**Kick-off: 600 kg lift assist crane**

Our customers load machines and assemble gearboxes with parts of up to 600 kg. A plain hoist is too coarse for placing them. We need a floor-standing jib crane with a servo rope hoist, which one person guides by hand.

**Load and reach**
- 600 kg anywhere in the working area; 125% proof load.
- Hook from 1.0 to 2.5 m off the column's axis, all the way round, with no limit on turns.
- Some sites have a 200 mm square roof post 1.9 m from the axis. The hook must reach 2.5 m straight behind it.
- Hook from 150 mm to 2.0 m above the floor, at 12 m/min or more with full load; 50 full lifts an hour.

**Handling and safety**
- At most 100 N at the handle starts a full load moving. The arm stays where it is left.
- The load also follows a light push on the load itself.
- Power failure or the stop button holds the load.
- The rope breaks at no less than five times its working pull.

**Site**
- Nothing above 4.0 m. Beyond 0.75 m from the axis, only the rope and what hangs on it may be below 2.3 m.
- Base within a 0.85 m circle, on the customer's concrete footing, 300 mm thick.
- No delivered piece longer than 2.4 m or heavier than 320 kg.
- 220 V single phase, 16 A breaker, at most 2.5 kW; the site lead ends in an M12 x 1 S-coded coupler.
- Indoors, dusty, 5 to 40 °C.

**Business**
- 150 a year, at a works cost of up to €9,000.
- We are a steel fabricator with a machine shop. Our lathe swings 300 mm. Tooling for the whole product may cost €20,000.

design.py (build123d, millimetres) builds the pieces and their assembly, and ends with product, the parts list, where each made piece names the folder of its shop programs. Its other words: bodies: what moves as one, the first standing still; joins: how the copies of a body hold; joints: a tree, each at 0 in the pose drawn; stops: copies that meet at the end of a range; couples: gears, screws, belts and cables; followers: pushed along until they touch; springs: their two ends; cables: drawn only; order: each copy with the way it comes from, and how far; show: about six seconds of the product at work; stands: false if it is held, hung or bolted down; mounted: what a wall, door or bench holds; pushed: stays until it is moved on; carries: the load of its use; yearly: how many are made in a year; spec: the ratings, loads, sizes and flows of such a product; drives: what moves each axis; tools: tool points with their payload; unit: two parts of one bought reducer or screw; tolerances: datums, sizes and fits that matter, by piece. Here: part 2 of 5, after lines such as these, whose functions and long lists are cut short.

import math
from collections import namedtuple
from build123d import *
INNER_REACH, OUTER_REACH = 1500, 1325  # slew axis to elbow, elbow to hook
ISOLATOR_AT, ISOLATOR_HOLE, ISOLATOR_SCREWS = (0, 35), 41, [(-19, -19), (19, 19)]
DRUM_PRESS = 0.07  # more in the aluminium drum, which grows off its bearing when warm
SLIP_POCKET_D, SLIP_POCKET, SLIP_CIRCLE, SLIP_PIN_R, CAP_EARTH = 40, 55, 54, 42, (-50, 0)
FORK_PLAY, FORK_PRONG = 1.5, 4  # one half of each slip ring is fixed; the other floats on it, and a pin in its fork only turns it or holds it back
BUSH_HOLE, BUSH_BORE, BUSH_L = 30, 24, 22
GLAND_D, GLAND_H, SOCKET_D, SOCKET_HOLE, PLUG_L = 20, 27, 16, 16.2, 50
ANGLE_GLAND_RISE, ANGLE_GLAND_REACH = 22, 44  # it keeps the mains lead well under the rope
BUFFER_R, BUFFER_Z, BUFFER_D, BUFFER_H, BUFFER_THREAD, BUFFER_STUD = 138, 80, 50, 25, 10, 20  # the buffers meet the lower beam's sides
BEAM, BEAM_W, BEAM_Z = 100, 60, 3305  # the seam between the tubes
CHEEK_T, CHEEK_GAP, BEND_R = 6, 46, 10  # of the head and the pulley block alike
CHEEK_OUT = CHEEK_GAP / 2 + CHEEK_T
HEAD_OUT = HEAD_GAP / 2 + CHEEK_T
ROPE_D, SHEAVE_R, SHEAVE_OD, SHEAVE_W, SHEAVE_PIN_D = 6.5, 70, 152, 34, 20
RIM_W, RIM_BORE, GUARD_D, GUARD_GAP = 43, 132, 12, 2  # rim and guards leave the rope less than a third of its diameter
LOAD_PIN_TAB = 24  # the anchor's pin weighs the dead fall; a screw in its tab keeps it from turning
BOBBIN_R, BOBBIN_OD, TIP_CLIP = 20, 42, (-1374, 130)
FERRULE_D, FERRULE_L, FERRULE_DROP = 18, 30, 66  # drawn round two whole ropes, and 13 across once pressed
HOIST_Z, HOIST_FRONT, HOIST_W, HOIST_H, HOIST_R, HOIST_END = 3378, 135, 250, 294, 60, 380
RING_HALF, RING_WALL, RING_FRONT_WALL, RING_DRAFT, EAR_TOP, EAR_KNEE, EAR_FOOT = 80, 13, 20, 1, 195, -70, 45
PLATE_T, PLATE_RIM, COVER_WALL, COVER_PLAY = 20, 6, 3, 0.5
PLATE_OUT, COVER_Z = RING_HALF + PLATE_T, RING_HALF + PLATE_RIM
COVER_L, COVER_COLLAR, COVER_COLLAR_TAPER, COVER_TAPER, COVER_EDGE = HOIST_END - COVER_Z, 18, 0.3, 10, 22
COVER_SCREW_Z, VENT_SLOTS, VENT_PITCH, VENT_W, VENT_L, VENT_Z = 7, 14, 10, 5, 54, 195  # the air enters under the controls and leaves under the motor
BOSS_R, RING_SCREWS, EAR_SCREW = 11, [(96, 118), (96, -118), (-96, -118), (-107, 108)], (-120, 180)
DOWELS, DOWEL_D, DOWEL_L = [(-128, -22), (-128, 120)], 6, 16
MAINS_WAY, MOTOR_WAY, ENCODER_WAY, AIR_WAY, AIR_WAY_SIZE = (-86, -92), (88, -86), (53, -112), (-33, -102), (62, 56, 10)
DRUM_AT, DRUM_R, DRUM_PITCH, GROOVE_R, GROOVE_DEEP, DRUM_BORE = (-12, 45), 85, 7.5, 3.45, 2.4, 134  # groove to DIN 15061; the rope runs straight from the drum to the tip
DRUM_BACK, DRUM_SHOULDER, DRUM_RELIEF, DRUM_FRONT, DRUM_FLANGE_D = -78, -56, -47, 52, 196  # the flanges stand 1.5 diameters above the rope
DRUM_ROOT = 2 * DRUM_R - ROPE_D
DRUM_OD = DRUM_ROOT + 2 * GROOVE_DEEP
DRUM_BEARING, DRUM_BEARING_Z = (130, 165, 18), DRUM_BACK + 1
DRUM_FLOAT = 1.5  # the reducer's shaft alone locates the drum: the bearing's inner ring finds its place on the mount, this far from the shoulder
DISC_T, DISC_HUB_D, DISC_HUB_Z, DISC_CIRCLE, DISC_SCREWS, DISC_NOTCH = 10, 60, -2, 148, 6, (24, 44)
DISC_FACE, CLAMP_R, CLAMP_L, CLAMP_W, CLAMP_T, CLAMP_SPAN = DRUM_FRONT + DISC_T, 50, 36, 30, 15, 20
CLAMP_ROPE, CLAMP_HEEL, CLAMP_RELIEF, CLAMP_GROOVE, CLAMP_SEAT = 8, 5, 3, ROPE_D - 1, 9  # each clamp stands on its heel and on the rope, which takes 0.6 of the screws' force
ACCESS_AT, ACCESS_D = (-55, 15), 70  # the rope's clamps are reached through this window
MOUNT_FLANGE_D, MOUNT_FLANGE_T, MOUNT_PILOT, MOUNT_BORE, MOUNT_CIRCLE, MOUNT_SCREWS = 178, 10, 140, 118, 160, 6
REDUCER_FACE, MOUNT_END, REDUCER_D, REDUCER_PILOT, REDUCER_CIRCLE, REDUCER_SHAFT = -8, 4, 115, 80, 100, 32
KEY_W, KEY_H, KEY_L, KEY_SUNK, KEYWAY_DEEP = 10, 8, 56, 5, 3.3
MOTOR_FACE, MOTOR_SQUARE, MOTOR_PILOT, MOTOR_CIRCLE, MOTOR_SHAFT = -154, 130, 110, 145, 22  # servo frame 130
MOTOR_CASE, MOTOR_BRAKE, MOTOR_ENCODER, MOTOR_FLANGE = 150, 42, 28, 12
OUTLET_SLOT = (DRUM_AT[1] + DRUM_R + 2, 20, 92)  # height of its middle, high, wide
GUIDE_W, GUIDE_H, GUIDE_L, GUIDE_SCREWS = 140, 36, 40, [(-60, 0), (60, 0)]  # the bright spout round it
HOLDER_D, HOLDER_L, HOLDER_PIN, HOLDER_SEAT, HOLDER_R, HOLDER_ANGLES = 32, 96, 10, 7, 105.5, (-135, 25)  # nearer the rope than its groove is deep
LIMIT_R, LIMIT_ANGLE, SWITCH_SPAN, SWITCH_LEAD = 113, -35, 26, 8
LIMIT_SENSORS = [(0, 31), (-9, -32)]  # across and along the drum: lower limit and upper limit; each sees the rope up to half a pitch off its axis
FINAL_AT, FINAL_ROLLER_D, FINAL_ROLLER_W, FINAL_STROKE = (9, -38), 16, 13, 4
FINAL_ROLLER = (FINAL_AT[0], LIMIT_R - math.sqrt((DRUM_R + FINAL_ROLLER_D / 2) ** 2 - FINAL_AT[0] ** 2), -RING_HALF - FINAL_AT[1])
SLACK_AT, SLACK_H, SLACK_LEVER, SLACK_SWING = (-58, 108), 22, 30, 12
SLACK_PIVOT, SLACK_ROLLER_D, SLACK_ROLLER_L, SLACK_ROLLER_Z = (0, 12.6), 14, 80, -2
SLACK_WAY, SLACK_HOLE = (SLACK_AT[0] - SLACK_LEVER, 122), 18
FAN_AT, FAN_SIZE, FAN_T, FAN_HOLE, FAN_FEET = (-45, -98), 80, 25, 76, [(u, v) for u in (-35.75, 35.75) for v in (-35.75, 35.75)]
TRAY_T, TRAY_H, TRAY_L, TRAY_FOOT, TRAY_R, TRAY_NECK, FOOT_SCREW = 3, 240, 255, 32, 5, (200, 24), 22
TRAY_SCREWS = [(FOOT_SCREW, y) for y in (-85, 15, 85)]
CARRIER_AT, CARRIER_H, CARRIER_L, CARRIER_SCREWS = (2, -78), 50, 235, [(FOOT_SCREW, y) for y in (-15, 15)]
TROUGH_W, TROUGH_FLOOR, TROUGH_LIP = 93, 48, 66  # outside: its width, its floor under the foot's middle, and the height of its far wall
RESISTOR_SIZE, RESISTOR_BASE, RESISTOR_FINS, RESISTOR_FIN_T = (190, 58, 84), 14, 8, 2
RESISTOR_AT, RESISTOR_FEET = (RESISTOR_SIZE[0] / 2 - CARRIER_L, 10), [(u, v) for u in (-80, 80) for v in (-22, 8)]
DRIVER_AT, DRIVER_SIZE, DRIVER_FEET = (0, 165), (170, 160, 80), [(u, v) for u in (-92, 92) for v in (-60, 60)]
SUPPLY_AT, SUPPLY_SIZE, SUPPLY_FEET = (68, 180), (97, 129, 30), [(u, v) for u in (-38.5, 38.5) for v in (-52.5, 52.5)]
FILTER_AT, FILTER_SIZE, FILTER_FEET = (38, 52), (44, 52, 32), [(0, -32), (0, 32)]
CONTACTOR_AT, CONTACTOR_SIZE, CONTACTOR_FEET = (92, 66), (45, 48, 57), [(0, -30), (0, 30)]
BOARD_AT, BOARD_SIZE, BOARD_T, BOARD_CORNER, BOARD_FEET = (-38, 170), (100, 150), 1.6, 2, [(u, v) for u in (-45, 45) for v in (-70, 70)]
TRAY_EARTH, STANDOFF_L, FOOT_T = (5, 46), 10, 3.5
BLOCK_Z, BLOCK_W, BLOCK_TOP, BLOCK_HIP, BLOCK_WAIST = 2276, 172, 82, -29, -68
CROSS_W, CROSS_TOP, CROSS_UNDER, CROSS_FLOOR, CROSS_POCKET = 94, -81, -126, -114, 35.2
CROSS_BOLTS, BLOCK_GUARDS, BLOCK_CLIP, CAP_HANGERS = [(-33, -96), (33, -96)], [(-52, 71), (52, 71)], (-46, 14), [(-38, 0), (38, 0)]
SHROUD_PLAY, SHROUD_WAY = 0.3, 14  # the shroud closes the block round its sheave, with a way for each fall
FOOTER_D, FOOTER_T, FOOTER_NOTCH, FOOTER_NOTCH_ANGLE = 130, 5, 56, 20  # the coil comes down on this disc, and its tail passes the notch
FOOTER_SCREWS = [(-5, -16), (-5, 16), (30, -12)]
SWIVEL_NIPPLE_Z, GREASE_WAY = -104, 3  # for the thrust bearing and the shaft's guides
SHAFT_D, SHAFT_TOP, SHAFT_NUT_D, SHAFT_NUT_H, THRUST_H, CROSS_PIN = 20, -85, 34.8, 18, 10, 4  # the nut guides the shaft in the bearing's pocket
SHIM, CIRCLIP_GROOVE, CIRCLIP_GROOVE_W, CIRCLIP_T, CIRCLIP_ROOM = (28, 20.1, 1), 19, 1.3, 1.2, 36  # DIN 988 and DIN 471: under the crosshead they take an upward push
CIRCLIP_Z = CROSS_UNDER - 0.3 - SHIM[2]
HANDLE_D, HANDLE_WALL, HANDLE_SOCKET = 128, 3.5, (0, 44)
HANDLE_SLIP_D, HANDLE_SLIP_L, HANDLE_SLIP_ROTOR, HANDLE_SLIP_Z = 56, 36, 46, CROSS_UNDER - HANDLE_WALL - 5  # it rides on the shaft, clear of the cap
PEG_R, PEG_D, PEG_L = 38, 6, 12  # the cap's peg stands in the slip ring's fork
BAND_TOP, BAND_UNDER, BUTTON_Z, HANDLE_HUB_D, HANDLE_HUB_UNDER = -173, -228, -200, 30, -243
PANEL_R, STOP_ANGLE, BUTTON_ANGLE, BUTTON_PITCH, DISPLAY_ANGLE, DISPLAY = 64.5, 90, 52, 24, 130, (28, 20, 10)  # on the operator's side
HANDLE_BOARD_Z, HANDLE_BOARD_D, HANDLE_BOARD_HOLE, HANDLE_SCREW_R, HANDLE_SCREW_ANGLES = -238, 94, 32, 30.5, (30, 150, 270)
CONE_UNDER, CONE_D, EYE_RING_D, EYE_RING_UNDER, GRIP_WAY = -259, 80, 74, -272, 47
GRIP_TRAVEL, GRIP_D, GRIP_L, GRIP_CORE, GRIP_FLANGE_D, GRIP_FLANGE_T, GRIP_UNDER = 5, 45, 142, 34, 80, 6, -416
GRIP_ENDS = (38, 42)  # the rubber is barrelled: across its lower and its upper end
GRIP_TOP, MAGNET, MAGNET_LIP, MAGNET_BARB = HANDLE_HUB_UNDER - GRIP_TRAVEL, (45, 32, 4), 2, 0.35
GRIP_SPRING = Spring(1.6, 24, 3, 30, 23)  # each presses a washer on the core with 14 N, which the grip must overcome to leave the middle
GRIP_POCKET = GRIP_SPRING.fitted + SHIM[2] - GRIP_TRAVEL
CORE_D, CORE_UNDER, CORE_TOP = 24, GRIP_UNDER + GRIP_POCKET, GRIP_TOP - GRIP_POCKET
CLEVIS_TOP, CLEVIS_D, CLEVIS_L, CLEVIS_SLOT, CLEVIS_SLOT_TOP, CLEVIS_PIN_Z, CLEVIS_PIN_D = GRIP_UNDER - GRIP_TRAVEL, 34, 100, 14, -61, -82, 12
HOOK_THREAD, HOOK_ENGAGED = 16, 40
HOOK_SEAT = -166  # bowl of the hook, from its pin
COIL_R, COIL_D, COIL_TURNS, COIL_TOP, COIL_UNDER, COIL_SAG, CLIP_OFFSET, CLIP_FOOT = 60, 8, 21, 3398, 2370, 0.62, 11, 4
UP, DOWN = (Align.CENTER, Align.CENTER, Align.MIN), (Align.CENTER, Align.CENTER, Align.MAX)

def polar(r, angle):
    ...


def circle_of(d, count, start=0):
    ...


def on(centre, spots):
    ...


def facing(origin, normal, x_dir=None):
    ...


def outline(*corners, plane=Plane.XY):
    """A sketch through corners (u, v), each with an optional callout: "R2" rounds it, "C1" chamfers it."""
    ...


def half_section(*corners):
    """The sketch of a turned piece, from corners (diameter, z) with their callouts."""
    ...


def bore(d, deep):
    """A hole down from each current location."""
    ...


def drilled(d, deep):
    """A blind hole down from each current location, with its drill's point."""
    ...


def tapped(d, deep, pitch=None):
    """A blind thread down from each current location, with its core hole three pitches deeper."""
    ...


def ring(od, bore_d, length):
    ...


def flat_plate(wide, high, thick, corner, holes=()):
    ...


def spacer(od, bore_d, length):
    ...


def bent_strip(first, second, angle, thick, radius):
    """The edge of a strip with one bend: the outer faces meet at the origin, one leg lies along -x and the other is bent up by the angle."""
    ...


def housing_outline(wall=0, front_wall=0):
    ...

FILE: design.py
def make_outlet_guide():
    blank = flat_plate(GUIDE_W, GUIDE_H, GUIDE_L, 12, [(5.5, spot) for spot in GUIDE_SCREWS])
    with BuildPart() as guide:
        add(blank)
        with BuildSketch():
            SlotOverall(OUTLET_SLOT[2], OUTLET_SLOT[1])
        extrude(amount=GUIDE_L, mode=Mode.SUBTRACT)
    return guide.part


def cover_section(inset):
    x, y, r = HOIST_W / 2 - inset, HOIST_H / 2 - inset, f"R{HOIST_R - inset}"
    return outline((-x, -y, r), (x, -y, r), (x, y, r), (-x, y, r))


def cover_screw_seats(z, inset=0):
    return [facing((u * (HOIST_W / 2 - inset), v * (HOIST_H / 2 - inset), z), (u, v, 0)) for u, v in ((1, 0), (-1, 0), (0, 1), (0, -1))]


def switch_holes(at, turn=0):
    return on(at, [polar(s * SWITCH_SPAN / 2, turn) for s in (-1, 1)])


SPIGOT_INSET = COVER_WALL + COVER_PLAY
HOLDERS, (LIMIT_AT,) = [on(DRUM_AT, [polar(r, a) for a in angles]) for r, angles in ((HOLDER_R, HOLDER_ANGLES), (LIMIT_R, [LIMIT_ANGLE]))]
LIMIT_SCREWS, MOUNT_SPOTS = switch_holes(LIMIT_AT, LIMIT_ANGLE + 90), on(DRUM_AT, circle_of(MOUNT_CIRCLE, MOUNT_SCREWS))
PLATE_HOLES = [(9, [*RING_SCREWS, EAR_SCREW]), (BUSH_HOLE, [MOTOR_WAY, ENCODER_WAY])]
MOTOR_PLATE_THREADS = [(8, MOUNT_SPOTS), (5, on(CARRIER_AT, CARRIER_SCREWS)), (4, on(FAN_AT, FAN_FEET))]
MOTOR_PLATE_DRILLED = [(4.5, LIMIT_SCREWS), (SWITCH_LEAD, [LIMIT_AT])]
CONTROL_PLATE_THREADS = [(5, TRAY_SCREWS), (4, switch_holes(SLACK_AT))]


def side_plate(side, holes):
    """A plate of the housing, on z = 0, with the spigot for its cover toward the side (1 or -1)."""
    with BuildPart() as plate:
        extrude(housing_outline(), side * PLATE_RIM)
        extrude(cover_section(SPIGOT_INSET), side * PLATE_T)
        for d, spots in PLATE_HOLES + holes:
            with Locations(*spots):
                Hole(d / 2, PLATE_T)
        with Locations(*[facing((x, y, 0), (0, 0, -side)) for x, y in DOWELS]):
            bore(DOWEL_D, PLATE_T)
        with Locations(*[facing((x, y, 0), (0, 0, -side)) for x, y in HOLDERS]):
            drilled(HOLDER_PIN + 0.2, HOLDER_SEAT)
        with Locations(*cover_screw_seats(side * (PLATE_RIM + COVER_SCREW_Z), SPIGOT_INSET)):
            tapped(4, 10)
    return plate.part


def make_motor_plate():
    return side_plate(-1, [(MOUNT_PILOT, [DRUM_AT]), (FAN_HOLE, [FAN_AT]), *MOTOR_PLATE_THREADS, *MOTOR_PLATE_DRILLED])


def make_control_plate():
    blank = side_plate(1, [(BUSH_HOLE, [MAINS_WAY]), (ACCESS_D, [ACCESS_AT]), (SLACK_HOLE, [SLACK_WAY]), *CONTROL_PLATE_THREADS])
    with BuildPart() as plate:
        add(blank)
        with BuildSketch():
            with Locations(AIR_WAY):
                RectangleRounded(*AIR_WAY_SIZE)
        extrude(amount=PLATE_T, mode=Mode.SUBTRACT)
    return plate.part


def cover_body(wall):
    with BuildPart() as body:
        loft([Pos(0, 0, z) * cover_section(wall + inset) for z, inset in ((0, 0), (COVER_COLLAR, COVER_COLLAR_TAPER), (COVER_L - wall, COVER_TAPER))], ruled=True)
        fillet(body.edges().group_by(Axis.Z)[-1], COVER_EDGE - wall)
    return body.part


def cover_moulding():
    outside, room = cover_body(0), cover_body(COVER_WALL)
    with BuildPart() as cover:
        add(outside)
        add(room, mode=Mode.SUBTRACT)
        with BuildSketch(Plane.XZ.offset(HOIST_H / 2)):
            with Locations((0, VENT_Z)):
                with GridLocations(VENT_L + 14, VENT_PITCH, 2, VENT_SLOTS):
                    SlotOverall(VENT_L, VENT_W)
        extrude(amount=-2 * COVER_TAPER, mode=Mode.SUBTRACT)
    return cover.part


def make_hoist_cover():
    moulding = cover_moulding()
    with BuildPart() as cover:
        add(moulding)
        with Locations(*cover_screw_seats(COVER_SCREW_Z)):
            bore(4.5, COVER_WALL + 1)
    return cover.part


def make_reducer_mount():
    back, seat, shoulder, step = -PLATE_OUT - MOUNT_FLANGE_T, DRUM_BEARING[0], DRUM_BEARING_Z - DRUM_FLOAT, DRUM_BEARING_Z + DRUM_BEARING[2] + 2
    with BuildPart() as mount:
        revolve(half_section((MOUNT_BORE, back, "C1"), (MOUNT_FLANGE_D, back, "C1"), (MOUNT_FLANGE_D, -PLATE_OUT), (MOUNT_PILOT - 0.05, -PLATE_OUT), (MOUNT_PILOT - 0.05, shoulder, "C0.5"),
                             (seat, shoulder), (seat, step, "C0.5"), (seat - 2, step), (seat - 2, MOUNT_END, "C1"),
                             (REDUCER_PILOT, MOUNT_END), (REDUCER_PILOT, REDUCER_FACE, "C0.5"), (MOUNT_BORE, REDUCER_FACE, "R1")), Axis.Z)
        with Locations(*[(x, y, MOUNT_END) for x, y in circle_of(REDUCER_CIRCLE, 4, 45)]):
            bore(11, MOUNT_END - REDUCER_FACE)
        with Locations(*[(x, y, -PLATE_OUT) for x, y in circle_of(MOUNT_CIRCLE, MOUNT_SCREWS)]):
            bore(9, MOUNT_FLANGE_T)
    return mount.part


def drum_blank():
    seat_d, seat_z = DRUM_BEARING[1] - DRUM_PRESS, DRUM_BEARING_Z + DRUM_BEARING[2]
    with BuildPart() as drum:
        revolve(half_section((seat_d, DRUM_BACK, "C0.5"), (DRUM_FLANGE_D, DRUM_BACK, "C1"), (DRUM_FLANGE_D, DRUM_SHOULDER, "C1"), (DRUM_ROOT - 0.5, DRUM_SHOULDER), (DRUM_ROOT - 0.5, DRUM_RELIEF),
                             (DRUM_OD, DRUM_RELIEF), (DRUM_OD, DRUM_FRONT - 2), (DRUM_ROOT - 2, DRUM_FRONT), (DRUM_BORE, DRUM_FRONT, "C1"), (DRUM_BORE, seat_z + 1), (seat_d - 12, seat_z + 1), (seat_d - 12, seat_z), (seat_d, seat_z)), Axis.Z)
    return drum.part


GROOVE_TURNS = 13
GROOVE_END = DRUM_FRONT - 4  # the left-hand groove crosses +x here, and again at every pitch
GROOVE_START = GROOVE_END - GROOVE_TURNS * DRUM_PITCH


def make_drum():
    blank, section = drum_blank(), Plane.XZ * Pos(DRUM_ROOT / 2 + GROOVE_R, 0) * Face(Wire.make_circle(GROOVE_R))
    turn = Solid.sweep(section, Edge.make_helix(DRUM_PITCH, DRUM_PITCH, DRUM_R, lefthand=True), is_frenet=True)
    with BuildPart() as drum:
        add(blank)
        for k in range(GROOVE_TURNS + 2):
            add(Pos(0, 0, GROOVE_START + k * DRUM_PITCH) * turn, mode=Mode.SUBTRACT)
        with Locations(*[(x, y, DRUM_FRONT) for x, y in circle_of(DISC_CIRCLE, DISC_SCREWS)]):
            tapped(6, 19)
    return drum.part


NOTCH_ANGLE, CLAMP_ANGLES = -30, (-120, -180)
CLAMP_HOLES = [(0, s * CLAMP_SPAN / 2) for s in (-1, 1)]
CLAMP_SEATS = [Rot(0, 0, angle) * Pos(CLAMP_R, 0, DISC_FACE) for angle in CLAMP_ANGLES]


def clamp_screws():
    return [tuple((seat * Pos(*spot)).position)[:2] for seat in CLAMP_SEATS for spot in CLAMP_HOLES]


def make_drive_disc():
    """It is the drum's second flange."""
    spigot = DRUM_BORE - 0.05
    with BuildPart() as disc:
        revolve(half_section((REDUCER_SHAFT, DISC_HUB_Z, "C0.5"), (DISC_HUB_D, DISC_HUB_Z, "C1"), (DISC_HUB_D, DRUM_FRONT - 4, "R3"), (spigot, DRUM_FRONT - 4, "C0.5"), (spigot, DRUM_FRONT),
                             (DRUM_FLANGE_D, DRUM_FRONT, "C1"), (DRUM_FLANGE_D, DISC_FACE, "C1"), (REDUCER_SHAFT, DISC_FACE)), Axis.Z)
        with Locations((REDUCER_SHAFT / 2 + KEYWAY_DEEP, 0, DISC_HUB_Z)):
            Box(KEY_H, KEY_W, DISC_FACE - DISC_HUB_Z, align=(Align.MAX, Align.CENTER, Align.MIN), mode=Mode.SUBTRACT)
        with Locations(*[(x, y, DISC_FACE) for x, y in circle_of(DISC_CIRCLE, DISC_SCREWS)]):
            bore(6.6, DISC_T + 4)
            bore(11, 6)
        with Locations(*[(x, y, DISC_FACE) for x, y in clamp_screws()]):
            bore(6, DISC_T + 4)
        with BuildSketch(Plane.XY.offset(DISC_FACE)):
            with PolarLocations(DRUM_FLANGE_D / 2, 1, NOTCH_ANGLE):
                RectangleRounded(2 * DISC_NOTCH[0], DISC_NOTCH[1], 7)
        extrude(amount=-DISC_T, mode=Mode.SUBTRACT)
    return disc.part


def make_rope_clamp():
    """The heel is at -x."""
    plate = flat_plate(CLAMP_W, CLAMP_L, CLAMP_T, 2)
    with BuildPart() as clamp:
        add(plate)
        with Locations((CLAMP_HEEL, 0)):
            Box(CLAMP_W, CLAMP_L, CLAMP_RELIEF, align=UP, mode=Mode.SUBTRACT)
        with Locations((CLAMP_ROPE, 0)):
            Box(ROPE_D, CLAMP_L, CLAMP_GROOVE, align=UP, mode=Mode.SUBTRACT)
        with Locations(*[(x, y, CLAMP_T) for x, y in CLAMP_HOLES]):
            bore(6.6, CLAMP_T)
            bore(11, CLAMP_T - CLAMP_SEAT)
    return clamp.part


def make_rope_holder():
    end, point, h = RING_HALF + HOLDER_SEAT - 0.2, 0.6, HOLDER_L / 2  # its ends suit the plates' drilled seats
    with BuildPart() as holder:
        revolve(half_section((0, -end - point), (HOLDER_PIN - 2, -end - point), (HOLDER_PIN, -end), (HOLDER_PIN, -h), (HOLDER_D, -h, "C1"),
                             (HOLDER_D, h, "C1"), (HOLDER_PIN, h), (HOLDER_PIN, end), (HOLDER_PIN - 2, end + point), (0, end + point)), Axis.Z)
    return holder.part


RESISTOR_SCREWS = on(RESISTOR_AT, RESISTOR_FEET)


def make_resistor_carrier():
    """The web lies on z = 0 and runs from its foot toward -x; the trough's floor is toward +y."""
    top, far, lip, outer, inner = -CARRIER_H / 2, TRAY_T - TROUGH_W, TROUGH_FLOOR - TROUGH_LIP, f"R{TRAY_R + TRAY_T}", f"R{TRAY_R}"
    trough = outline((top, TRAY_T), (TROUGH_FLOOR, TRAY_T, outer), (TROUGH_FLOOR, far, outer), (lip, far), (lip, far + TRAY_T),
                     (TROUGH_FLOOR - TRAY_T, far + TRAY_T, inner), (TROUGH_FLOOR - TRAY_T, 0, inner), (top, 0), plane=Plane.YZ.offset(-CARRIER_L))
    with BuildPart() as carrier:
        extrude(bent_strip(CARRIER_L, TRAY_FOOT, 90, TRAY_T, TRAY_R), CARRIER_H / 2, both=True)
        extrude(trough, RESISTOR_SIZE[0])
        with Locations(*[(x, y, TRAY_T) for x, y in RESISTOR_SCREWS]):
            bore(4.5, TRAY_T)
        with Locations(*[facing((0, y, x), (1, 0, 0)) for x, y in CARRIER_SCREWS]):
            bore(5.5, TRAY_T)
    return carrier.part


TRAY_HOLES = [(4.2, on(BOARD_AT, BOARD_FEET)), (3.4, on(SUPPLY_AT, SUPPLY_FEET)),
              (4, [*on(DRIVER_AT, DRIVER_FEET), *on(FILTER_AT, FILTER_FEET), *on(CONTACTOR_AT, CONTACTOR_FEET), TRAY_EARTH])]


def make_tray():
    """The web lies on z = 0 and runs from its foot toward -x."""
    with BuildPart() as tray:
        extrude(bent_strip(TRAY_L, TRAY_FOOT, 90, TRAY_T, TRAY_R), TRAY_H / 2, both=True)
        with Locations(*[(0, s * (TRAY_NECK[0] + TRAY_H) / 4) for s in (-1, 1)]):
            Box(2 * TRAY_NECK[1], (TRAY_H - TRAY_NECK[0]) / 2, TRAY_FOOT, align=UP, mode=Mode.SUBTRACT)
        for d, spots in TRAY_HOLES:
            with Locations(*[(-z, y, TRAY_T) for y, z in spots]):
                bore(d, TRAY_T)
        with Locations(*[(-z, y, TRAY_T) for y, z in on(SUPPLY_AT, SUPPLY_FEET)]):
            CounterSinkHole(3.4 / 2, 6.8 / 2, TRAY_T, 90)
        with Locations(*[facing((0, y, x), (1, 0, 0)) for x, y in TRAY_SCREWS]):
            bore(5.5, TRAY_T)
    return tray.part


def make_control_board():
    return flat_plate(*BOARD_SIZE, BOARD_T, BOARD_CORNER, [(3.2, spot) for spot in BOARD_FEET])


# ---------------------------------------------------------------- pulley block and handle
def block_outline(under):
    w, neck = BLOCK_W / 2, CROSS_W / 2
    right = [(neck, under, "R2"), (neck, BLOCK_WAIST, "R5"), (w, BLOCK_HIP, "R10"), (w, BLOCK_TOP, "R5")]
    return outline(*right, *[(-x, y, r) for x, y, r in right[::-1]])


def make_block_cheek():
    with BuildPart() as cheek:
        extrude(block_outline(CROSS_UNDER + 1), CHEEK_T)
        for d, spots in ((SHEAVE_PIN_D, [(0, 0)]), (10.5, CROSS_BOLTS), (6.6, BLOCK_GUARDS), (4, [BLOCK_CLIP]), (8, [(0, SWIVEL_NIPPLE_Z)])):
            with Locations(*spots):
                Hole(d / 2)
    return cheek.part


def make_block_shroud():
    """It keeps a slack rope in the groove, and fingers out of it."""
    with BuildPart() as shroud:
        extrude(block_outline(CROSS_TOP), CHEEK_GAP / 2 - SHROUD_PLAY, both=True)
        Hole(SHEAVE_OD / 2 + GUARD_GAP)
        with Locations(*BLOCK_GUARDS):
            Hole(GUARD_D / 2 + SHROUD_PLAY)
        with Locations(*[facing((s * SHEAVE_R, BLOCK_TOP, 0), (0, 1, 0)) for s in (-1, 1)]):
            bore(SHROUD_WAY, BLOCK_TOP)
        with Locations(*[facing((x - SHEAVE_R, BLOCK_TOP, -y), (0, 1, 0)) for x, y in FOOTER_SCREWS]):
            bore(4, 8)
    return shroud.part


def make_coil_footer():
    """The front fall passes its middle."""
    with BuildPart() as footer:
        with BuildSketch() as plan:
            Circle(FOOTER_D / 2)
            with PolarLocations(FOOTER_D / 2, 1, FOOTER_NOTCH_ANGLE):
                Circle(FOOTER_NOTCH / 2, mode=Mode.SUBTRACT)
            fillet(plan.vertices(), 4)
        extrude(amount=FOOTER_T)
        Hole(SHROUD_WAY / 2 + 1)
        with Locations(*FOOTER_SCREWS):
            Hole(3.4 / 2)
    return footer.part


def make_rope_guard():
    return spacer(GUARD_D, 6.6, CHEEK_GAP)


def make_crosshead():
    high = CROSS_TOP - CROSS_UNDER
    with BuildPart() as block:
        Box(CROSS_W, CHEEK_GAP, high, align=UP)
        fillet(block.edges().filter_by(Axis.Z), 2)
        with Locations((0, 0, high)):
            bore(CROSS_POCKET, CROSS_TOP - CROSS_FLOOR)
            bore(SHAFT_D + 0.3, high)
        with Locations(*[facing((x, CHEEK_GAP / 2, z - CROSS_UNDER), (0, 1, 0)) for x, z in CROSS_BOLTS]):
            bore(10.5, CHEEK_GAP)
        with Locations(facing((0, -CHEEK_GAP / 2, SWIVEL_NIPPLE_Z - CROSS_UNDER), (0, -1, 0))):
            bore(GREASE_WAY, CHEEK_GAP / 2)
        with Locations(*[facing((x, y, 0), (0, 0, -1)) for x, y in CAP_HANGERS]):
            tapped(5, 12)
    return block.part


SHAFT_NUT_Z = CROSS_FLOOR + THRUST_H
SHAFT_PINS = (SHAFT_NUT_Z + SHAFT_NUT_H / 2, BUTTON_Z, CLEVIS_TOP - HOOK_ENGAGED / 2)
CORE_PIN = (CORE_UNDER + CORE_TOP) / 2


def make_handle_shaft():
    """Ground bar, as long as the handle; z from the block's pin."""
    end, relief = CLEVIS_TOP - HOOK_ENGAGED, HOOK_THREAD - 3
    with BuildPart() as shaft:
        revolve(half_section((0, SHAFT_TOP), (SHAFT_D, SHAFT_TOP, "C1.5"), (SHAFT_D, CIRCLIP_Z), (CIRCLIP_GROOVE, CIRCLIP_Z), (CIRCLIP_GROOVE, CIRCLIP_Z - CIRCLIP_GROOVE_W), (SHAFT_D, CIRCLIP_Z - CIRCLIP_GROOVE_W),
                             (SHAFT_D, CLEVIS_TOP), (relief, CLEVIS_TOP), (relief, CLEVIS_TOP - 4), (HOOK_THREAD, CLEVIS_TOP - 4), (HOOK_THREAD, end, "C1.5"), (0, end)), Axis.Z)
        with Locations(*[facing((0, SHAFT_D / 2, z), (0, 1, 0)) for z in (*SHAFT_PINS, CORE_PIN)]):
            bore(CROSS_PIN, SHAFT_D)
    return shaft.part

def make_shaft_nut():
    with BuildPart() as nut:
        revolve(half_section((SHAFT_D, 0), (SHAFT_NUT_D, 0, "C0.5"), (SHAFT_NUT_D, SHAFT_NUT_H, "C1"), (SHAFT_D, SHAFT_NUT_H)), Axis.Z)
        with Locations(facing((0, SHAFT_NUT_D / 2, SHAFT_NUT_H / 2), (0, 1, 0))):
            bore(CROSS_PIN, SHAFT_NUT_D)
    return nut.part


def make_handle_cap():
    skirt, inside = BAND_TOP + 1 - CROSS_UNDER, HANDLE_D - 2 * HANDLE_WALL
    with BuildPart() as cap:
        revolve(half_section((CIRCLIP_ROOM, 0), (HANDLE_D, 0, "R7"), (HANDLE_D, skirt), (inside, skirt), (inside, -HANDLE_WALL, "R3.5"), (CIRCLIP_ROOM, -HANDLE_WALL)), Axis.Z)
        with Locations((0, -PEG_R, -HANDLE_WALL)):
            Cylinder(PEG_D / 2, PEG_L, align=DOWN)
        with Locations(*CAP_HANGERS):
            bore(5.5, HANDLE_WALL)
        with Locations(HANDLE_SOCKET):
            bore(SOCKET_HOLE + 0.2, HANDLE_WALL)
    return cap.part


def panel(angle, z):
    """A seat on the outside of the handle's band; z from the block's pin."""
    return Rot(0, 0, angle) * facing((PANEL_R, 0, z), (1, 0, 0), (0, 1, 0))


BUTTONS = [(BUTTON_ANGLE, BUTTON_Z + s * BUTTON_PITCH / 2) for s in (1, -1)]
HANDLE_SCREWS = [polar(HANDLE_SCREW_R, a) for a in HANDLE_SCREW_ANGLES]
HAND_SENSOR = polar(HANDLE_SCREW_R, STOP_ANGLE)


def make_handle_band():
    """z from the block's pin."""
    inside, floor = HANDLE_D - 2 * HANDLE_WALL, BAND_UNDER + 4
    with BuildPart() as band:
        revolve(half_section((HANDLE_D, BAND_TOP), (HANDLE_D, BAND_UNDER), (inside, BAND_UNDER), (inside, BAND_TOP)), Axis.Z)
        with Locations((0, 0, HANDLE_HUB_UNDER)):
            Cylinder(HANDLE_HUB_D / 2, BUTTON_Z + 8 - HANDLE_HUB_UNDER, align=UP)
        for angle in HANDLE_SCREW_ANGLES:
            with Locations(Rot(0, 0, angle) * Pos(0, 0, BAND_UNDER)):
                Box(inside / 2 + 1, 10, floor - BAND_UNDER + 2, align=(Align.MIN, Align.CENTER, Align.MIN))
        with Locations(*[(x, y, HANDLE_BOARD_Z) for x, y in HANDLE_SCREWS]):
            Cylinder(4.5, BAND_UNDER - HANDLE_BOARD_Z, align=UP)
            Cylinder(2, 9, align=UP, mode=Mode.SUBTRACT)
        with Locations((0, 0, BAND_TOP)):
            bore(SHAFT_D + 0.3, BAND_TOP - HANDLE_HUB_UNDER)
        with Locations(facing((0, HANDLE_HUB_D / 2, BUTTON_Z), (0, 1, 0))):
            bore(CROSS_PIN + 0.3, HANDLE_HUB_D)
        for (angle, z), hole in [((STOP_ANGLE, BUTTON_Z), 16.4), *[(spot, 12.4) for spot in BUTTONS]]:
            with Locations(panel(angle, z)):
                Cylinder(hole / 2 + 4, HANDLE_WALL + 1.5, align=DOWN)
                bore(hole, 8)
        with Locations(panel(DISPLAY_ANGLE, BUTTON_Z)):
            Box(DISPLAY[0] + 8, DISPLAY[1] + 8, 7, align=DOWN)
            Box(DISPLAY[0] + 0.4, DISPLAY[1] + 0.4, 9, align=DOWN, mode=Mode.SUBTRACT)
    return band.part


def make_handle_cone():
    """z from the block's pin."""
    top, knee, floor, inside = BAND_UNDER - 0.3, BAND_UNDER - 9, CONE_UNDER + HANDLE_WALL, HANDLE_D - 2 * HANDLE_WALL
    with BuildPart() as cone:
        revolve(half_section((HANDLE_D, top), (HANDLE_D, knee, "R10"), (CONE_D, CONE_UNDER), (GRIP_WAY, CONE_UNDER), (GRIP_WAY, floor), (CONE_D - 3, floor), (inside, knee + 1.5, "R7"), (inside, top)), Axis.Z)
        with Locations(*[(x, y, CONE_UNDER) for x, y in HANDLE_SCREWS]):
            Cylinder(4, HANDLE_BOARD_Z - BOARD_T - CONE_UNDER, align=UP)
            Cylinder(3.6 / 2, HANDLE_BOARD_Z - CONE_UNDER, align=UP, mode=Mode.SUBTRACT)
        with Locations((*HAND_SENSOR, floor)):
            bore(9, HANDLE_WALL)
    return cone.part


def make_sensor_ring():
    high = CONE_UNDER - EYE_RING_UNDER
    with BuildPart() as collar:
        revolve(half_section((GRIP_WAY, 0), (EYE_RING_D, 0, "C1"), (EYE_RING_D, high), (GRIP_WAY, high)), Axis.Z)
        with Locations(*HANDLE_SCREWS):
            Cylinder(3.4 / 2, high, align=UP, mode=Mode.SUBTRACT)
            Cylinder(6 / 2, 4, align=UP, mode=Mode.SUBTRACT)
        with Locations(HAND_SENSOR):
            Hole(8 / 2)
    return collar.part


def make_handle_board():
    blank = ring(HANDLE_BOARD_D, HANDLE_BOARD_HOLE, BOARD_T)
    with BuildPart() as board:
        add(blank)
        with Locations(*HANDLE_SCREWS):
            Hole(3.2 / 2)
    return board.part


def make_grip_sleeve():
    top, pocket, deep, way = GRIP_TOP - GRIP_UNDER, SHIM[0] + 0.5, GRIP_POCKET, CORE_D + 0.2
    seat, barb, lip, floor = MAGNET[1] - 0.1, MAGNET[1] + 2 * MAGNET_BARB, top - MAGNET_LIP, top - MAGNET_LIP - MAGNET[2] - 0.1
    with BuildPart() as sleeve:
        revolve(half_section((pocket, 0), (GRIP_FLANGE_D, 0, "R2"), (GRIP_FLANGE_D, GRIP_FLANGE_T, "R2"), (GRIP_CORE, GRIP_FLANGE_T), (GRIP_CORE, floor),
                             (seat, floor), (seat, lip), (barb, lip), (barb, lip + 0.5), (seat - 0.5, top), (pocket, top), (pocket, top - deep), (way, top - deep), (way, deep), (pocket, deep)), Axis.Z)
    return sleeve.part


def make_grip_core():
    """Pinned to the shaft, and as long as the sleeve's bore."""
    tube = spacer(CORE_D, SHAFT_D + 0.1, CORE_TOP - CORE_UNDER)
    with BuildPart() as core:
        add(tube)
        with Locations(facing((0, CORE_D / 2, CORE_PIN - CORE_UNDER), (0, 1, 0))):
            bore(CROSS_PIN, CORE_D)
    return core.part


def make_grip_spring():
    return ring(GRIP_SPRING.outer, GRIP_SPRING.outer - 2 * GRIP_SPRING.wire, GRIP_SPRING.fitted)


def make_hook_clevis():
    with BuildPart() as clevis:
        revolve(half_section((0, 0), (CLEVIS_D, 0, "C1"), (CLEVIS_D, -CLEVIS_L, "R6"), (0, -CLEVIS_L)), Axis.Z)
        tapped(HOOK_THREAD, HOOK_ENGAGED + 3)
        with Locations((0, 0, CLEVIS_SLOT_TOP)):
            Box(CLEVIS_D, CLEVIS_SLOT, CLEVIS_L, align=DOWN, mode=Mode.SUBTRACT)
        for d, z in ((CROSS_PIN, -HOOK_ENGAGED / 2), (CLEVIS_PIN_D + 0.2, CLEVIS_PIN_Z)):
            with Locations(facing((0, CLEVIS_D / 2, z), (0, 1, 0))):
                bore(d, CLEVIS_D)
    return clevis.part


# ---------------------------------------------------------------- standard parts
AF = {6: 10, 10: 16, 12: 18, 16: 24, 20: 30, 24: 36}
SHAFT_END_WASHER = (44, 13.5, 4)
WASHER = {12: (13, 24, 2.5), 16: (17, 30, 3), 20: (21, 37, 3), 24: (25, 44, 4)}
NUT_H = {16: 14.8, 20: 18, 24: 21.5}


def turned(*corners):
    with BuildPart() as piece:
        revolve(half_section(*corners), Axis.Z)
    return piece.part


def hexagon(af, z, high, mode=Mode.ADD):
    extrude(Pos(0, 0, z) * outline(*circle_of(af / math.cos(math.radians(30)), 6)), high, mode=mode)


def socket_screw(d, head, top, key):
    with BuildPart() as screw:
        revolve(half_section(*head), Axis.Z)
        hexagon(key, top - 0.4 * d, d, Mode.SUBTRACT)
    return screw.part


def shank(d, length):
    return (d, -length, f"C{min(0.12 * d, 0.6):.2f}"), (0, -length)


def cap_screw(d, length):
    head, key = {3: (5.5, 2.5), 4: (7, 3), 5: (8.5, 4), 6: (10, 5), 8: (13, 6), 10: (16, 8)}[d]
    return socket_screw(d, [(0, d), (head, d, f"C{0.1 * d:.1f}"), (head, 0), (d, 0), *shank(d, length)], d, key)


def button_screw(d, length):
    head, high, key = {4: (7.6, 2.2, 2.5), 5: (9.5, 2.75, 3)}[d]
    return socket_screw(d, [(0, high), (0.85 * head, high, f"R{0.8 * high:.1f}"), (head, 0), (d, 0), *shank(d, length)], high, key)


def countersunk_screw(d, length):
    return socket_screw(d, [(0, 0), (2.24 * d, 0), (d, -0.62 * d), *shank(d, length)], 0, {3: 2}[d])


def set_screw(d, length):
    return socket_screw(d, [(0, 0), (d, 0), *shank(d, length)], 0, d / 2)


def hex_bolt(d, length):
    with BuildPart() as bolt:
        revolve(half_section((0, 0), (d, 0), *shank(d, length)), Axis.Z)
        hexagon(AF[d], 0, {6: 4, 10: 6.4, 12: 7.5, 16: 10, 20: 12.5}[d])
    return bolt.part


def hex_nut(d, high=None, af=None, collar=0):
    high, af = high or NUT_H[d], af or AF[d]
    with BuildPart() as nut:
        hexagon(af, 0, high)
        if collar:
            with Locations((0, 0, high)):
                Cone(0.47 * af, 0.4 * af, collar, align=UP)
        Hole(d / 2)
    return nut.part


def nyloc(d):
    high, collar = {6: (5.2, 1.8), 10: (8.4, 3), 12: (10.8, 3.6), 16: (14.8, 4.8)}[d]
    return hex_nut(d, high, collar=collar)


def washer(d):
    return ring(WASHER[d][1], WASHER[d][0], WASHER[d][2])


def plain_pin(d, length):
    return turned((0, 0), (d, 0, "C0.5"), (d, length, "C0.5"), (0, length))


def threaded_insert():
    return turned((3, 0), (4, 0), (4, -6), (3, -6))


def tube_plug(bore_d, head_d, way=0):
    shank_d = bore_d + 0.04
    return turned((way, -2), (head_d, -2, "C1"), (head_d, 0), (shank_d, 0), (shank_d, 12, "C1"), (bore_d - 4, 12), (bore_d - 4, 0), (way, 0))


def cable_bush(hole, way, length):
    return turned((way, -2), (hole + 4, -2), (hole + 4, 0), (hole + 0.6, 0), (hole + 0.6, length, "C1"), (way, length))


def rubber_grip():
    inside, (lower, upper) = (GRIP_CORE - 1) / 2, [d / 2 for d in GRIP_ENDS]
    with BuildPart() as grip:
        with BuildSketch(Plane.XZ):
            with BuildLine():
                Polyline((lower, 0), (inside, 0), (inside, GRIP_L), (upper, GRIP_L))
                ThreePointArc((upper, GRIP_L), (GRIP_D / 2, 0.6 * GRIP_L), (lower, 0))
            make_face()
        revolve(axis=Axis.Z)
    return grip.part


def circlip():
    inner = CIRCLIP_GROOVE / 2
    with BuildPart() as clip:
        with BuildSketch():
            with Locations((0, 0.5)):
                Circle(inner + 2.1)
            with Locations((0, -inner - 1)):
                RectangleRounded(11.6, 5, 1)
            Circle(inner, mode=Mode.SUBTRACT)
            Rectangle(3.6, CIRCLIP_GROOVE, align=(Align.CENTER, Align.MAX), mode=Mode.SUBTRACT)
            with Locations((-3.8, -inner - 1.4), (3.8, -inner - 1.4)):
                Circle(1, mode=Mode.SUBTRACT)
        extrude(amount=-CIRCLIP_T)
    return clip.part


def rope_ferrule():
    with BuildPart() as ferrule:
        with BuildSketch():
            Circle(FERRULE_D / 2)
            SlotOverall(2 * ROPE_D + 0.4, ROPE_D + 0.4, mode=Mode.SUBTRACT)
        extrude(amount=-FERRULE_L)
    return ferrule.part


def ball_bearing(bore_d, od, wide):
    split_d = bore_d + 0.32 * (od - bore_d)
    return ring(split_d, bore_d, wide), ring(od, split_d + 0.1, wide)


def taper_cup(b):
    slope = 2 * math.tan(math.radians(b.angle))
    return turned((0.2 - b.apex * slope, 0), (b.od, 0, "R2"), (b.od, b.cup), (0.2 + (b.cup - b.apex) * slope, b.cup))


def taper_cone(b):
    half = math.radians(b.angle - b.lean)
    slope, long = 2 * math.tan(math.radians(b.lean) - half), 0.68 * b.cone
    low, high = b.wide - 0.87 * b.cone, b.wide - 0.19 * b.cone
    small, large = (low - b.apex) * slope + 0.6, (high - b.apex) * slope + 0.6
    with BuildPart() as cone:
        revolve(half_section((b.bore, b.wide - b.cone), (small + 0.24 * b.roller, b.wide - b.cone), (small + 0.24 * b.roller, low), (small, low), (large, high),
                             (large + 0.7 * b.roller, high), (large + 0.7 * b.roller, b.wide), (b.bore, b.wide, "R2.5")), Axis.Z)
        with Locations(*[Rot(0, 0, 360 * k / b.rollers) * Pos(0, 0, b.apex) * Rot(0, b.lean, 0) * Pos(0, 0, b.reach) for k in range(b.rollers)]):
            Cone((b.reach - long / 2) * math.tan(half), (b.reach + long / 2) * math.tan(half), long)
    return cone.part


def bearing_nut(p):
    with BuildPart() as nut:
        revolve(half_section((p.thread, 0), (p.nut_d, 0, "C3"), (p.nut_d, p.nut_h), (p.thread, p.nut_h)), Axis.Z)
        with PolarLocations(p.nut_d / 2, 4):
            Box(8, 10, p.nut_h, align=UP, mode=Mode.SUBTRACT)
    return nut.part


def lip_seal(p):
    seat, lip, w = p.collar_d - 0.6, p.lower.od + 3.5, p.seal_w
    return turned((seat, 0), (lip - 8, 0), (lip, 4), (lip, 5), (lip - 8, w - 2), (lip - 11, 3), (seat + 7, 3), (seat + 7, w), (seat, w))


def grease_nipple():
    with BuildPart() as nipple:
        revolve(half_section((0, -5.5), (8, -5.5), (8, 0), (4.8, 0), (4.8, 6), (6.5, 7.5), (4, 10.5), (0, 10.5)), Axis.Z)
        hexagon(9, 0, 3)
    return nipple.part


def cable_gland():
    with BuildPart() as gland:
        revolve(half_section((0, -8), (GLAND_D, -8), (GLAND_D, 10), (24, 10), (24, GLAND_H, "R6"), (0, GLAND_H)), Axis.Z)
        hexagon(25, 0, 6.5)
        Hole(11 / 2)
    return gland.part


def angle_gland():
    """The lead leaves it along x."""
    mouth = facing((0, 0, ANGLE_GLAND_RISE), (1, 0, 0))
    with BuildPart() as gland:
        revolve(half_section((0, -8), (GLAND_D, -8), (GLAND_D, 0), (23, 0), (23, ANGLE_GLAND_RISE + 11, "R8"), (0, ANGLE_GLAND_RISE + 11)), Axis.Z)
        hexagon(25, 0, 6.5)
        with Locations(mouth):
            Cylinder(10, ANGLE_GLAND_REACH, align=UP)
            with Locations((0, 0, ANGLE_GLAND_REACH)):
                Cylinder(12, 17, align=DOWN)
                bore(11, ANGLE_GLAND_REACH)
        with Locations((0, 0, ANGLE_GLAND_RISE + 6)):
            bore(13, ANGLE_GLAND_RISE + 14)
    return gland.part


def mains_inlet():
    """The half with the pins, which is dead when it is unplugged."""
    with BuildPart() as inlet:
        Cylinder(SOCKET_D / 2, 15, align=DOWN)
        hexagon(20, 0, 4)
        Cylinder(12 / 2, 13, align=UP)
        with Locations((0, 0, 13)):
            bore(9, 8)
    return inlet.part


def mains_coupler():
    """The half with the shrouded contacts; z = 0 is the inlet's shoulder."""
    return turned((12, 0), (20, 0, "C1"), (20, 14, "C1"), (18, 14), (18, PLUG_L - 12), (12, PLUG_L - 4), (0, PLUG_L - 4), (0, 9.5), (12, 9.5))


def panel_socket():
    with BuildPart() as socket:
        Cylinder(SOCKET_D / 2, 15, align=DOWN)
        hexagon(20, 0, 4)
        with Locations((0, 0, 4)):
            bore(12, 9)
    return socket.part


def cable_plug():
    """z = 0 is the socket's mouth."""
    return turned((0, -8.5), (12, -8.5), (12, 0), (20, 0, "C1"), (20, 14, "C1"), (18, 14), (18, PLUG_L - 12), (12, PLUG_L - 4), (0, PLUG_L - 4))


def cable_clamp():
    with BuildPart() as clamp:
        with Locations((CLIP_OFFSET / 2, 0)):
            Box(CLIP_OFFSET + 12, 12, CLIP_FOOT, align=UP)
        with Locations((CLIP_OFFSET, 0)):
            Box(12, 12, 12, align=UP)
        Hole(4.3 / 2)
        with Locations(facing((CLIP_OFFSET, 6, 6), (0, 1, 0))):
            bore(COIL_D, 12)
    return clamp.part


def rubber_buffer():
    return turned((0, -BUFFER_STUD), (BUFFER_THREAD, -BUFFER_STUD), (BUFFER_THREAD, 0), (BUFFER_D, 0), (BUFFER_D, BUFFER_H, "R2"), (0, BUFFER_H))


def isolator():
    with BuildPart() as body:
        Box(48, 48, 5, align=UP)
        Cylinder(ISOLATOR_HOLE / 2 - 0.5, 35, align=DOWN)
        with Locations(*ISOLATOR_SCREWS):
            Hole(4.5 / 2)
        with Locations((0, 0, 5)):
            bore(8, 20)
    with BuildPart() as knob:
        revolve(half_section((0, -14), (8, -14), (8, 5), (34, 5), (34, 9, "R2"), (0, 9)), Axis.Z)
        with Locations((0, 0, 9)):
            Box(8, 32, 12, align=UP)
    return body.part, knob.part


def slip_fork(reach, pin_d):
    """The tab of a slip ring's floating half, along x, open toward a pin at the reach."""
    gap = pin_d + 2 * FORK_PLAY
    with BuildPart() as fork:
        with BuildSketch():
            Rectangle(reach + pin_d + 2, gap + 2 * FORK_PRONG, align=(Align.MIN, Align.CENTER))
            with Locations((reach + gap, 0)):
                SlotCenterToCenter(2 * gap, gap, mode=Mode.SUBTRACT)
        extrude(amount=3)
    return fork.part


def slip_capsule():
    fork = slip_fork(SLIP_PIN_R, 4)
    with BuildPart() as stator:
        revolve(half_section((0, -50), (SLIP_POCKET_D - 1, -50), (SLIP_POCKET_D - 1, 0), (SLIP_CIRCLE + 10, 0), (SLIP_CIRCLE + 10, 3), (20, 3), (20, -40), (0, -40)), Axis.Z)
        with PolarLocations(SLIP_CIRCLE / 2, 3, 60):
            Hole(4.5 / 2)
    with BuildPart() as rotor:
        with Locations((0, 0, -40)):
            Cylinder(10, 53, align=UP)
        with Locations((0, 0, 10)):
            add(fork)
    return stator.part, rotor.part


def servo_motor():
    """Case, rotor, brake and encoder; z = 0 is the mounting face."""
    brake_z, encoder_z = -MOTOR_CASE, -MOTOR_CASE - MOTOR_BRAKE
    h = MOTOR_SQUARE / 2
    with BuildPart() as case:
        extrude(outline(*[(u * h, v * h, "R8") for u, v in ((-1, -1), (1, -1), (1, 1), (-1, 1))]), -MOTOR_FLANGE)
        extrude(outline(*[(u * h, v * h, "C40") for u, v in ((-1, -1), (1, -1), (1, 1), (-1, 1))]), -MOTOR_CASE)
        Cylinder(MOTOR_PILOT / 2, 5, align=UP)
        with Locations((h, 0, brake_z + 20)):
            Box(56, 44, 36)  # its two plugs
        with Locations(*circle_of(MOTOR_CIRCLE, 4, 45)):
            bore(9, MOTOR_FLANGE)
        Hole(25 / 2)
        with Locations((0, 0, -22)):
            bore(81, 106)
    rotor = turned((0, 40), (MOTOR_SHAFT, 40, "C1"), (MOTOR_SHAFT, 5), (25, 5), (25, -25), (80, -25), (80, -125), (25, -125), (25, encoder_z + 2), (10, encoder_z + 2), (10, encoder_z - 15), (0, encoder_z - 15))
    brake = turned((25, brake_z), (120, brake_z), (120, encoder_z, "C2"), (25, encoder_z))
    encoder = turned((10, encoder_z), (90, encoder_z), (86, encoder_z - MOTOR_ENCODER, "R6"), (0, encoder_z - MOTOR_ENCODER), (0, encoder_z - 16), (10, encoder_z - 16))
    return case.part, rotor, brake, encoder


KEY_Z, CLAMP_SCREW_AT = (DISC_HUB_Z + DISC_FACE - 1) / 2, (19, 9, MOTOR_FACE + 17)


def key_sketch():
    with BuildSketch(Plane.YZ.offset(REDUCER_SHAFT / 2 - KEY_SUNK), mode=Mode.PRIVATE) as slot:
        SlotOverall(KEY_L, KEY_W, rotation=90)
    return slot.sketch


def parallel_key():
    sketch = key_sketch()
    with BuildPart() as key:
        extrude(sketch, KEY_H)
    return key.part


def planetary_reducer():
    """Case, input and output; z as in the hoist."""
    flange, keyway = MOTOR_FACE + 28, Pos(0, 0, KEY_Z) * key_sketch()
    first, second, third = [REDUCER_FACE - z for z in (98, 64, 28)]  # the ends of its two stages
    with BuildPart() as case:
        with BuildSketch(Plane.XY.offset(MOTOR_FACE)):
            RectangleRounded(MOTOR_SQUARE, MOTOR_SQUARE, 8)
        extrude(amount=flange - MOTOR_FACE)
        revolve(half_section((0, flange), (REDUCER_D, flange), (REDUCER_D, REDUCER_FACE, "C2"), (REDUCER_PILOT, REDUCER_FACE), (REDUCER_PILOT, REDUCER_FACE + 4), (0, REDUCER_FACE + 4)), Axis.Z)
        revolve(half_section((0, MOTOR_FACE), (MOTOR_PILOT, MOTOR_FACE), (MOTOR_PILOT, MOTOR_FACE + 6), (64, MOTOR_FACE + 6), (64, MOTOR_FACE + 28),
                             (42, MOTOR_FACE + 28), (42, first), (90, first), (90, third), (45, third), (45, MOUNT_END), (0, MOUNT_END)), Axis.Z, mode=Mode.SUBTRACT)
        with Locations(*[(x, y, REDUCER_FACE) for x, y in circle_of(REDUCER_CIRCLE, 4, 45)]):
            bore(10, 16)
        with Locations(*[facing((x, y, MOTOR_FACE), (0, 0, -1)) for x, y in circle_of(MOTOR_CIRCLE, 4, 45)]):
            bore(8, 18)
        with Locations(facing(CLAMP_SCREW_AT, (0, -1, 0))):
            bore(12, MOTOR_SQUARE)  # for the key of the clamp screw
    with BuildPart() as sun:
        revolve(half_section((MOTOR_SHAFT, MOTOR_FACE + 8), (58, MOTOR_FACE + 8), (58, MOTOR_FACE + 26), (42, MOTOR_FACE + 26), (42, first + 1), (88, first + 1), (88, second), (0, second),
                             (0, MOTOR_FACE + 42), (MOTOR_SHAFT, MOTOR_FACE + 42)), Axis.Z)
        with Locations((0, 0, MOTOR_FACE + 8)):
            Box(30, 2, 34, align=(Align.MIN, Align.CENTER, Align.MIN), mode=Mode.SUBTRACT)
        with Locations(facing(CLAMP_SCREW_AT, (0, -1, 0))):
            bore(11, 30)
        with Locations(facing(CLAMP_SCREW_AT, (0, 1, 0))):
            bore(6.6, CLAMP_SCREW_AT[1])
            bore(6, 40)
    with BuildPart() as carrier:
        revolve(half_section((0, second + 1), (88, second + 1), (88, third), (45, third), (45, DISC_HUB_Z), (REDUCER_SHAFT - 0.02, DISC_HUB_Z), (REDUCER_SHAFT - 0.02, DISC_FACE - 1, "C1"), (0, DISC_FACE - 1)), Axis.Z)
        extrude(keyway, KEY_H, mode=Mode.SUBTRACT)
        with Locations((0, 0, DISC_FACE - 1)):
            bore(12, 28)
    return case.part, sun.part, carrier.part


def load_pin():
    """Its head lies on z = 0; the nut at its other end bears on a shoulder, and leaves the cheeks free."""
    shank_d, shoulder = SHEAVE_PIN_D - 0.03, -2 * HEAD_OUT - 0.2
    with BuildPart() as pin:
        with BuildSketch():
            SlotCenterPoint((LOAD_PIN_TAB / 2, 0), (LOAD_PIN_TAB, 0), 14)
        extrude(amount=4)
        revolve(half_section((0, 10), (28, 10), (28, 0), (shank_d, 0), (shank_d, shoulder, "C0.5"), (16, shoulder), (16, shoulder - 25, "C1.5"), (0, shoulder - 25)), Axis.Z)
        with Locations((LOAD_PIN_TAB, 0)):
            Hole(5.5 / 2)
    return pin.part


def limit_unit():
    """Body, and the final limit's sprung plunger and crowned roller. It hangs from z = 0 on two screws, and finds the rope in the drum's groove."""
    high, gap, seat = 24, FINAL_ROLLER_W + 0.6, facing(FINAL_ROLLER, (0, 1, 0), (0, 0, 1))
    bridge = -FINAL_ROLLER_D / 2 - 1
    floor = bridge - 3 - FINAL_STROKE
    with BuildPart() as body:
        Box(SWITCH_SPAN + 10, high, RING_HALF + LIMIT_SENSORS[0][1] + 7, align=DOWN)
        with Locations(*[facing((x, high / 2, -RING_HALF - z), (0, 1, 0)) for x, z in LIMIT_SENSORS]):
            Cylinder(6, LIMIT_R - high / 2 - DRUM_R - ROPE_D / 2 - 2, align=UP)
        with Locations(seat * Pos(0, 0, floor)):
            Box(gap + 6, FINAL_ROLLER_D + 4, high, align=UP, mode=Mode.SUBTRACT)
            bore(8, 10 + FINAL_STROKE)
        with Locations(*switch_holes((0, 0))):
            bore(4, 13)
    with BuildPart() as plunger:
        with Locations(seat * Pos(0, 0, 3)):
            Box(gap + 4, 8, 6 - bridge, align=DOWN)
            Box(gap, 8, 3 - bridge, align=DOWN, mode=Mode.SUBTRACT)
        with Locations(seat * Pos(0, 0, bridge - 3)):
            Cylinder(4, 9 + FINAL_STROKE, align=DOWN)
        with Locations(FINAL_ROLLER):
            Cylinder(2, gap)
    with BuildPart() as roller:
        with Locations(FINAL_ROLLER):
            Sphere(FINAL_ROLLER_D / 2)
            Cylinder(FINAL_ROLLER_D, FINAL_ROLLER_W, mode=Mode.INTERSECT)
            Hole(2)
    return body.part, plunger.part, roller.part


SLACK_ROLLER = (SLACK_PIVOT[0] - SLACK_LEVER, SLACK_PIVOT[1], SLACK_ROLLER_Z - PLATE_OUT)


def slack_switch():
    """Body, lever and roller."""
    (x, y, z), under = SLACK_ROLLER, SLACK_H + 0.5
    with BuildPart() as body:
        with Locations((0, 8)):
            Box(SWITCH_SPAN + 14, 30, SLACK_H, align=UP)
        with Locations(*switch_holes((0, 0))):
            Hole(4.5 / 2)
        with Locations((*SLACK_PIVOT, SLACK_H)):
            bore(8, 18)
    with BuildPart() as lever:
        with BuildSketch(Plane.XY.offset(under)):
            SlotCenterPoint((x + SLACK_LEVER / 2, y), SLACK_PIVOT, 11)
        extrude(amount=4)
        with Locations((*SLACK_PIVOT, under)):
            Cylinder(4, 18, align=DOWN)
        with Locations((x, y, under)):
            Cylinder(3, under - z + SLACK_ROLLER_L / 2 + 1, align=DOWN)
        with Locations(*[(x, y, z + s * (SLACK_ROLLER_L / 2 + 1.2)) for s in (-1, 1)]):
            Cylinder(4.5, 2)
    with BuildPart() as roller:
        with Locations(SLACK_ROLLER):
            Cylinder(SLACK_ROLLER_D / 2, SLACK_ROLLER_L)
            Hole(3)
    return body.part, lever.part, roller.part


def braking_resistor():
    """It hangs from z = 0; the winding lies in the root of the fins."""
    long, wide, high = RESISTOR_SIZE
    with BuildPart() as resistor:
        Box(long, wide, RESISTOR_BASE, align=DOWN)
        with GridLocations(1, (wide - RESISTOR_FIN_T) / (RESISTOR_FINS - 1), 1, RESISTOR_FINS):
            Box(long, RESISTOR_FIN_T, high, align=DOWN)
        with Locations(*RESISTOR_FEET):
            bore(4, 9)
    return resistor.part


def footed_unit(size, feet, fins=0):
    """An electrical unit that stands on z = 0, on a foot with screw holes."""
    with BuildPart() as unit:
        Box(*size, align=UP)
        fillet(unit.edges().group_by(Axis.Z)[-1], 2)
        if fins:
            with Locations((0, 0, size[2])):
                with GridLocations(size[0] / (fins + 1), 1, fins, 1):
                    Box(3, size[1] - 16, 4, align=DOWN, mode=Mode.SUBTRACT)
        Box(max(size[0], 2 * max(u for u, _ in feet) + 12), max(size[1], 2 * max(v for _, v in feet) + 12), FOOT_T, align=UP)
        with Locations(*feet):
            Hole(4.5 / 2)
    return unit.part


def power_supply():
    with BuildPart() as unit:
        Box(*SUPPLY_SIZE, align=UP)
        with Locations((0, -SUPPLY_SIZE[1] / 2, SUPPLY_SIZE[2])):
            Box(SUPPLY_SIZE[0] - 4, 34, 12, align=DOWN, mode=Mode.SUBTRACT)
        with Locations(*[facing((u, v, 0), (0, 0, -1)) for u, v in SUPPLY_FEET]):
            bore(3, 4)
    return unit.part


def cooling_fan():
    """It blows toward -z."""
    with BuildPart() as frame:
        with BuildSketch():
            RectangleRounded(FAN_SIZE, FAN_SIZE, 4)
        extrude(amount=FAN_T)
        Hole(FAN_HOLE / 2)
        with Locations(*FAN_FEET):
            Hole(4.3 / 2)
        Box(FAN_SIZE, 4, 3, align=UP)
        Cylinder(17, 3, align=UP)
        Cylinder(2, 15, align=UP)
    with BuildPart() as rotor:
        revolve(half_section((4, 3.5), (35, 3.5), (35, FAN_T - 1), (0, FAN_T - 1), (0, 15), (4, 15)), Axis.Z)
        with PolarLocations(26, 7):
            with Locations(Pos(0, 0, 14) * Rot(50, 0, 0)):
                Box(21, 20, 1.2)
    return frame.part, rotor.part


def ring_terminal():
    with BuildPart() as tag:
        Cylinder(4, 0.8, align=UP)
        Box(4, 16, 0.8, align=(Align.CENTER, Align.MIN, Align.MIN))
        with Locations((0, 12)):
            Box(4, 8, 4, align=UP)
        Hole(4.3 / 2)
    return tag.part


def handle_slip_ring():
    fork = slip_fork(PEG_R, PEG_D)
    with BuildPart() as stator:
        Cylinder(HANDLE_SLIP_D / 2, HANDLE_SLIP_L, align=DOWN)
        with Locations(facing((0, 0, 0), (0, 0, -1), (0, -1, 0))):
            add(fork)
        Hole(38 / 2)
    with BuildPart() as rotor:
        revolve(half_section((SHAFT_D, -0.5), (38, -0.5), (38, -HANDLE_SLIP_ROTOR), (SHAFT_D, -HANDLE_SLIP_ROTOR)), Axis.Z)
        with Locations(facing((0, 19, 5 - HANDLE_SLIP_ROTOR), (0, 1, 0))):
            bore(4, 10)
    return stator.part, rotor.part


def stop_button():
    body = turned((8, 5), (20, 5), (20, 0), (16, 0), (16, -10), (15, -10), (15, -34), (0, -34), (0, -5), (8, -5))
    return body, turned((0, 0), (8, 0), (8, 13), (30, 13), (30, 27, "R8"), (0, 27))


def push_button():
    return turned((0, 3), (10, 3, "R1"), (10, 1.5), (14, 1.5), (14, 0), (12, 0), (12, -12), (10, -12), (10, -20), (0, -20))


def display_module():
    with BuildPart() as module:
        Box(*DISPLAY, align=DOWN)
        Box(DISPLAY[0] + 5, DISPLAY[1] + 5, 1.5, align=UP)
    return module.part


def safety_hook():
    """The forged hook and its latch; the origin is the pin that it hangs on."""
    spine = [(0, -64, 13, 12), (3, -90, 19, 15), (16, -115, 20, 17), (27, -143, 23, 19), (21, -168, 25, 20), (0, HOOK_SEAT - 13, 26, 20), (-23, -173, 22, 18), (-38, -155, 16, 14), (-49, -132, 8, 8)]
    path = Edge.make_spline([Vector(x, 0, z) for x, z, _, _ in spine])
    sections = [Plane((x, 0, z), x_dir=(0, 1, 0), z_dir=path.tangent_at(Vector(x, 0, z))) * Face(Wire([Edge.make_ellipse(thick / 2, deep / 2)])) for x, z, deep, thick in spine]
    with BuildPart() as hook:
        loft(sections)
        for z, way in ((-1.5, 1), (-52, -1)):
            revolve(Pos(13, 0, z) * Face(Wire.make_circle(5.5)), Axis((0, 0, z), (0, -way, 0)), 180)
        with Locations((-13, 0, -1.5), (13, 0, -1.5)):
            Cylinder(5.5, 50.5, align=DOWN)
        with Locations(facing((LATCH_AT[0], 0, LATCH_AT[1]), (0, 1, 0), (1, 0, 0))):
            with Locations((4, 0, -4.5), (4, 0, 4.5)):
                Box(16, 9, 2.5)
            Cylinder(1.5, 9)
    with BuildPart() as latch:
        with Locations(facing((LATCH_AT[0], 0, LATCH_AT[1]), (0, 1, 0), (1, 0, 0))):
            Cylinder(3.5, 6)
            with Locations(Rot(0, 0, LATCH_ANGLE)):
                Box(LATCH_L, 2.5, 6, align=(Align.MIN, Align.CENTER, Align.CENTER))
            Hole(1.5, 4)
    return hook.part, latch.part


LATCH_AT, LATCH_ANGLE, LATCH_L = (-12, -92), 120, 52
COIL_X = -OUTER_REACH - SHEAVE_R
COIL_HEAD = (TIP_CLIP[0] + CLIP_OFFSET, HEAD_OUT + 6, BEAM_Z + TIP_CLIP[1])
COIL_FOOT = (BLOCK_CLIP[0] + CLIP_OFFSET - OUTER_REACH, CHEEK_OUT + 6, BLOCK_Z + BLOCK_CLIP[1])
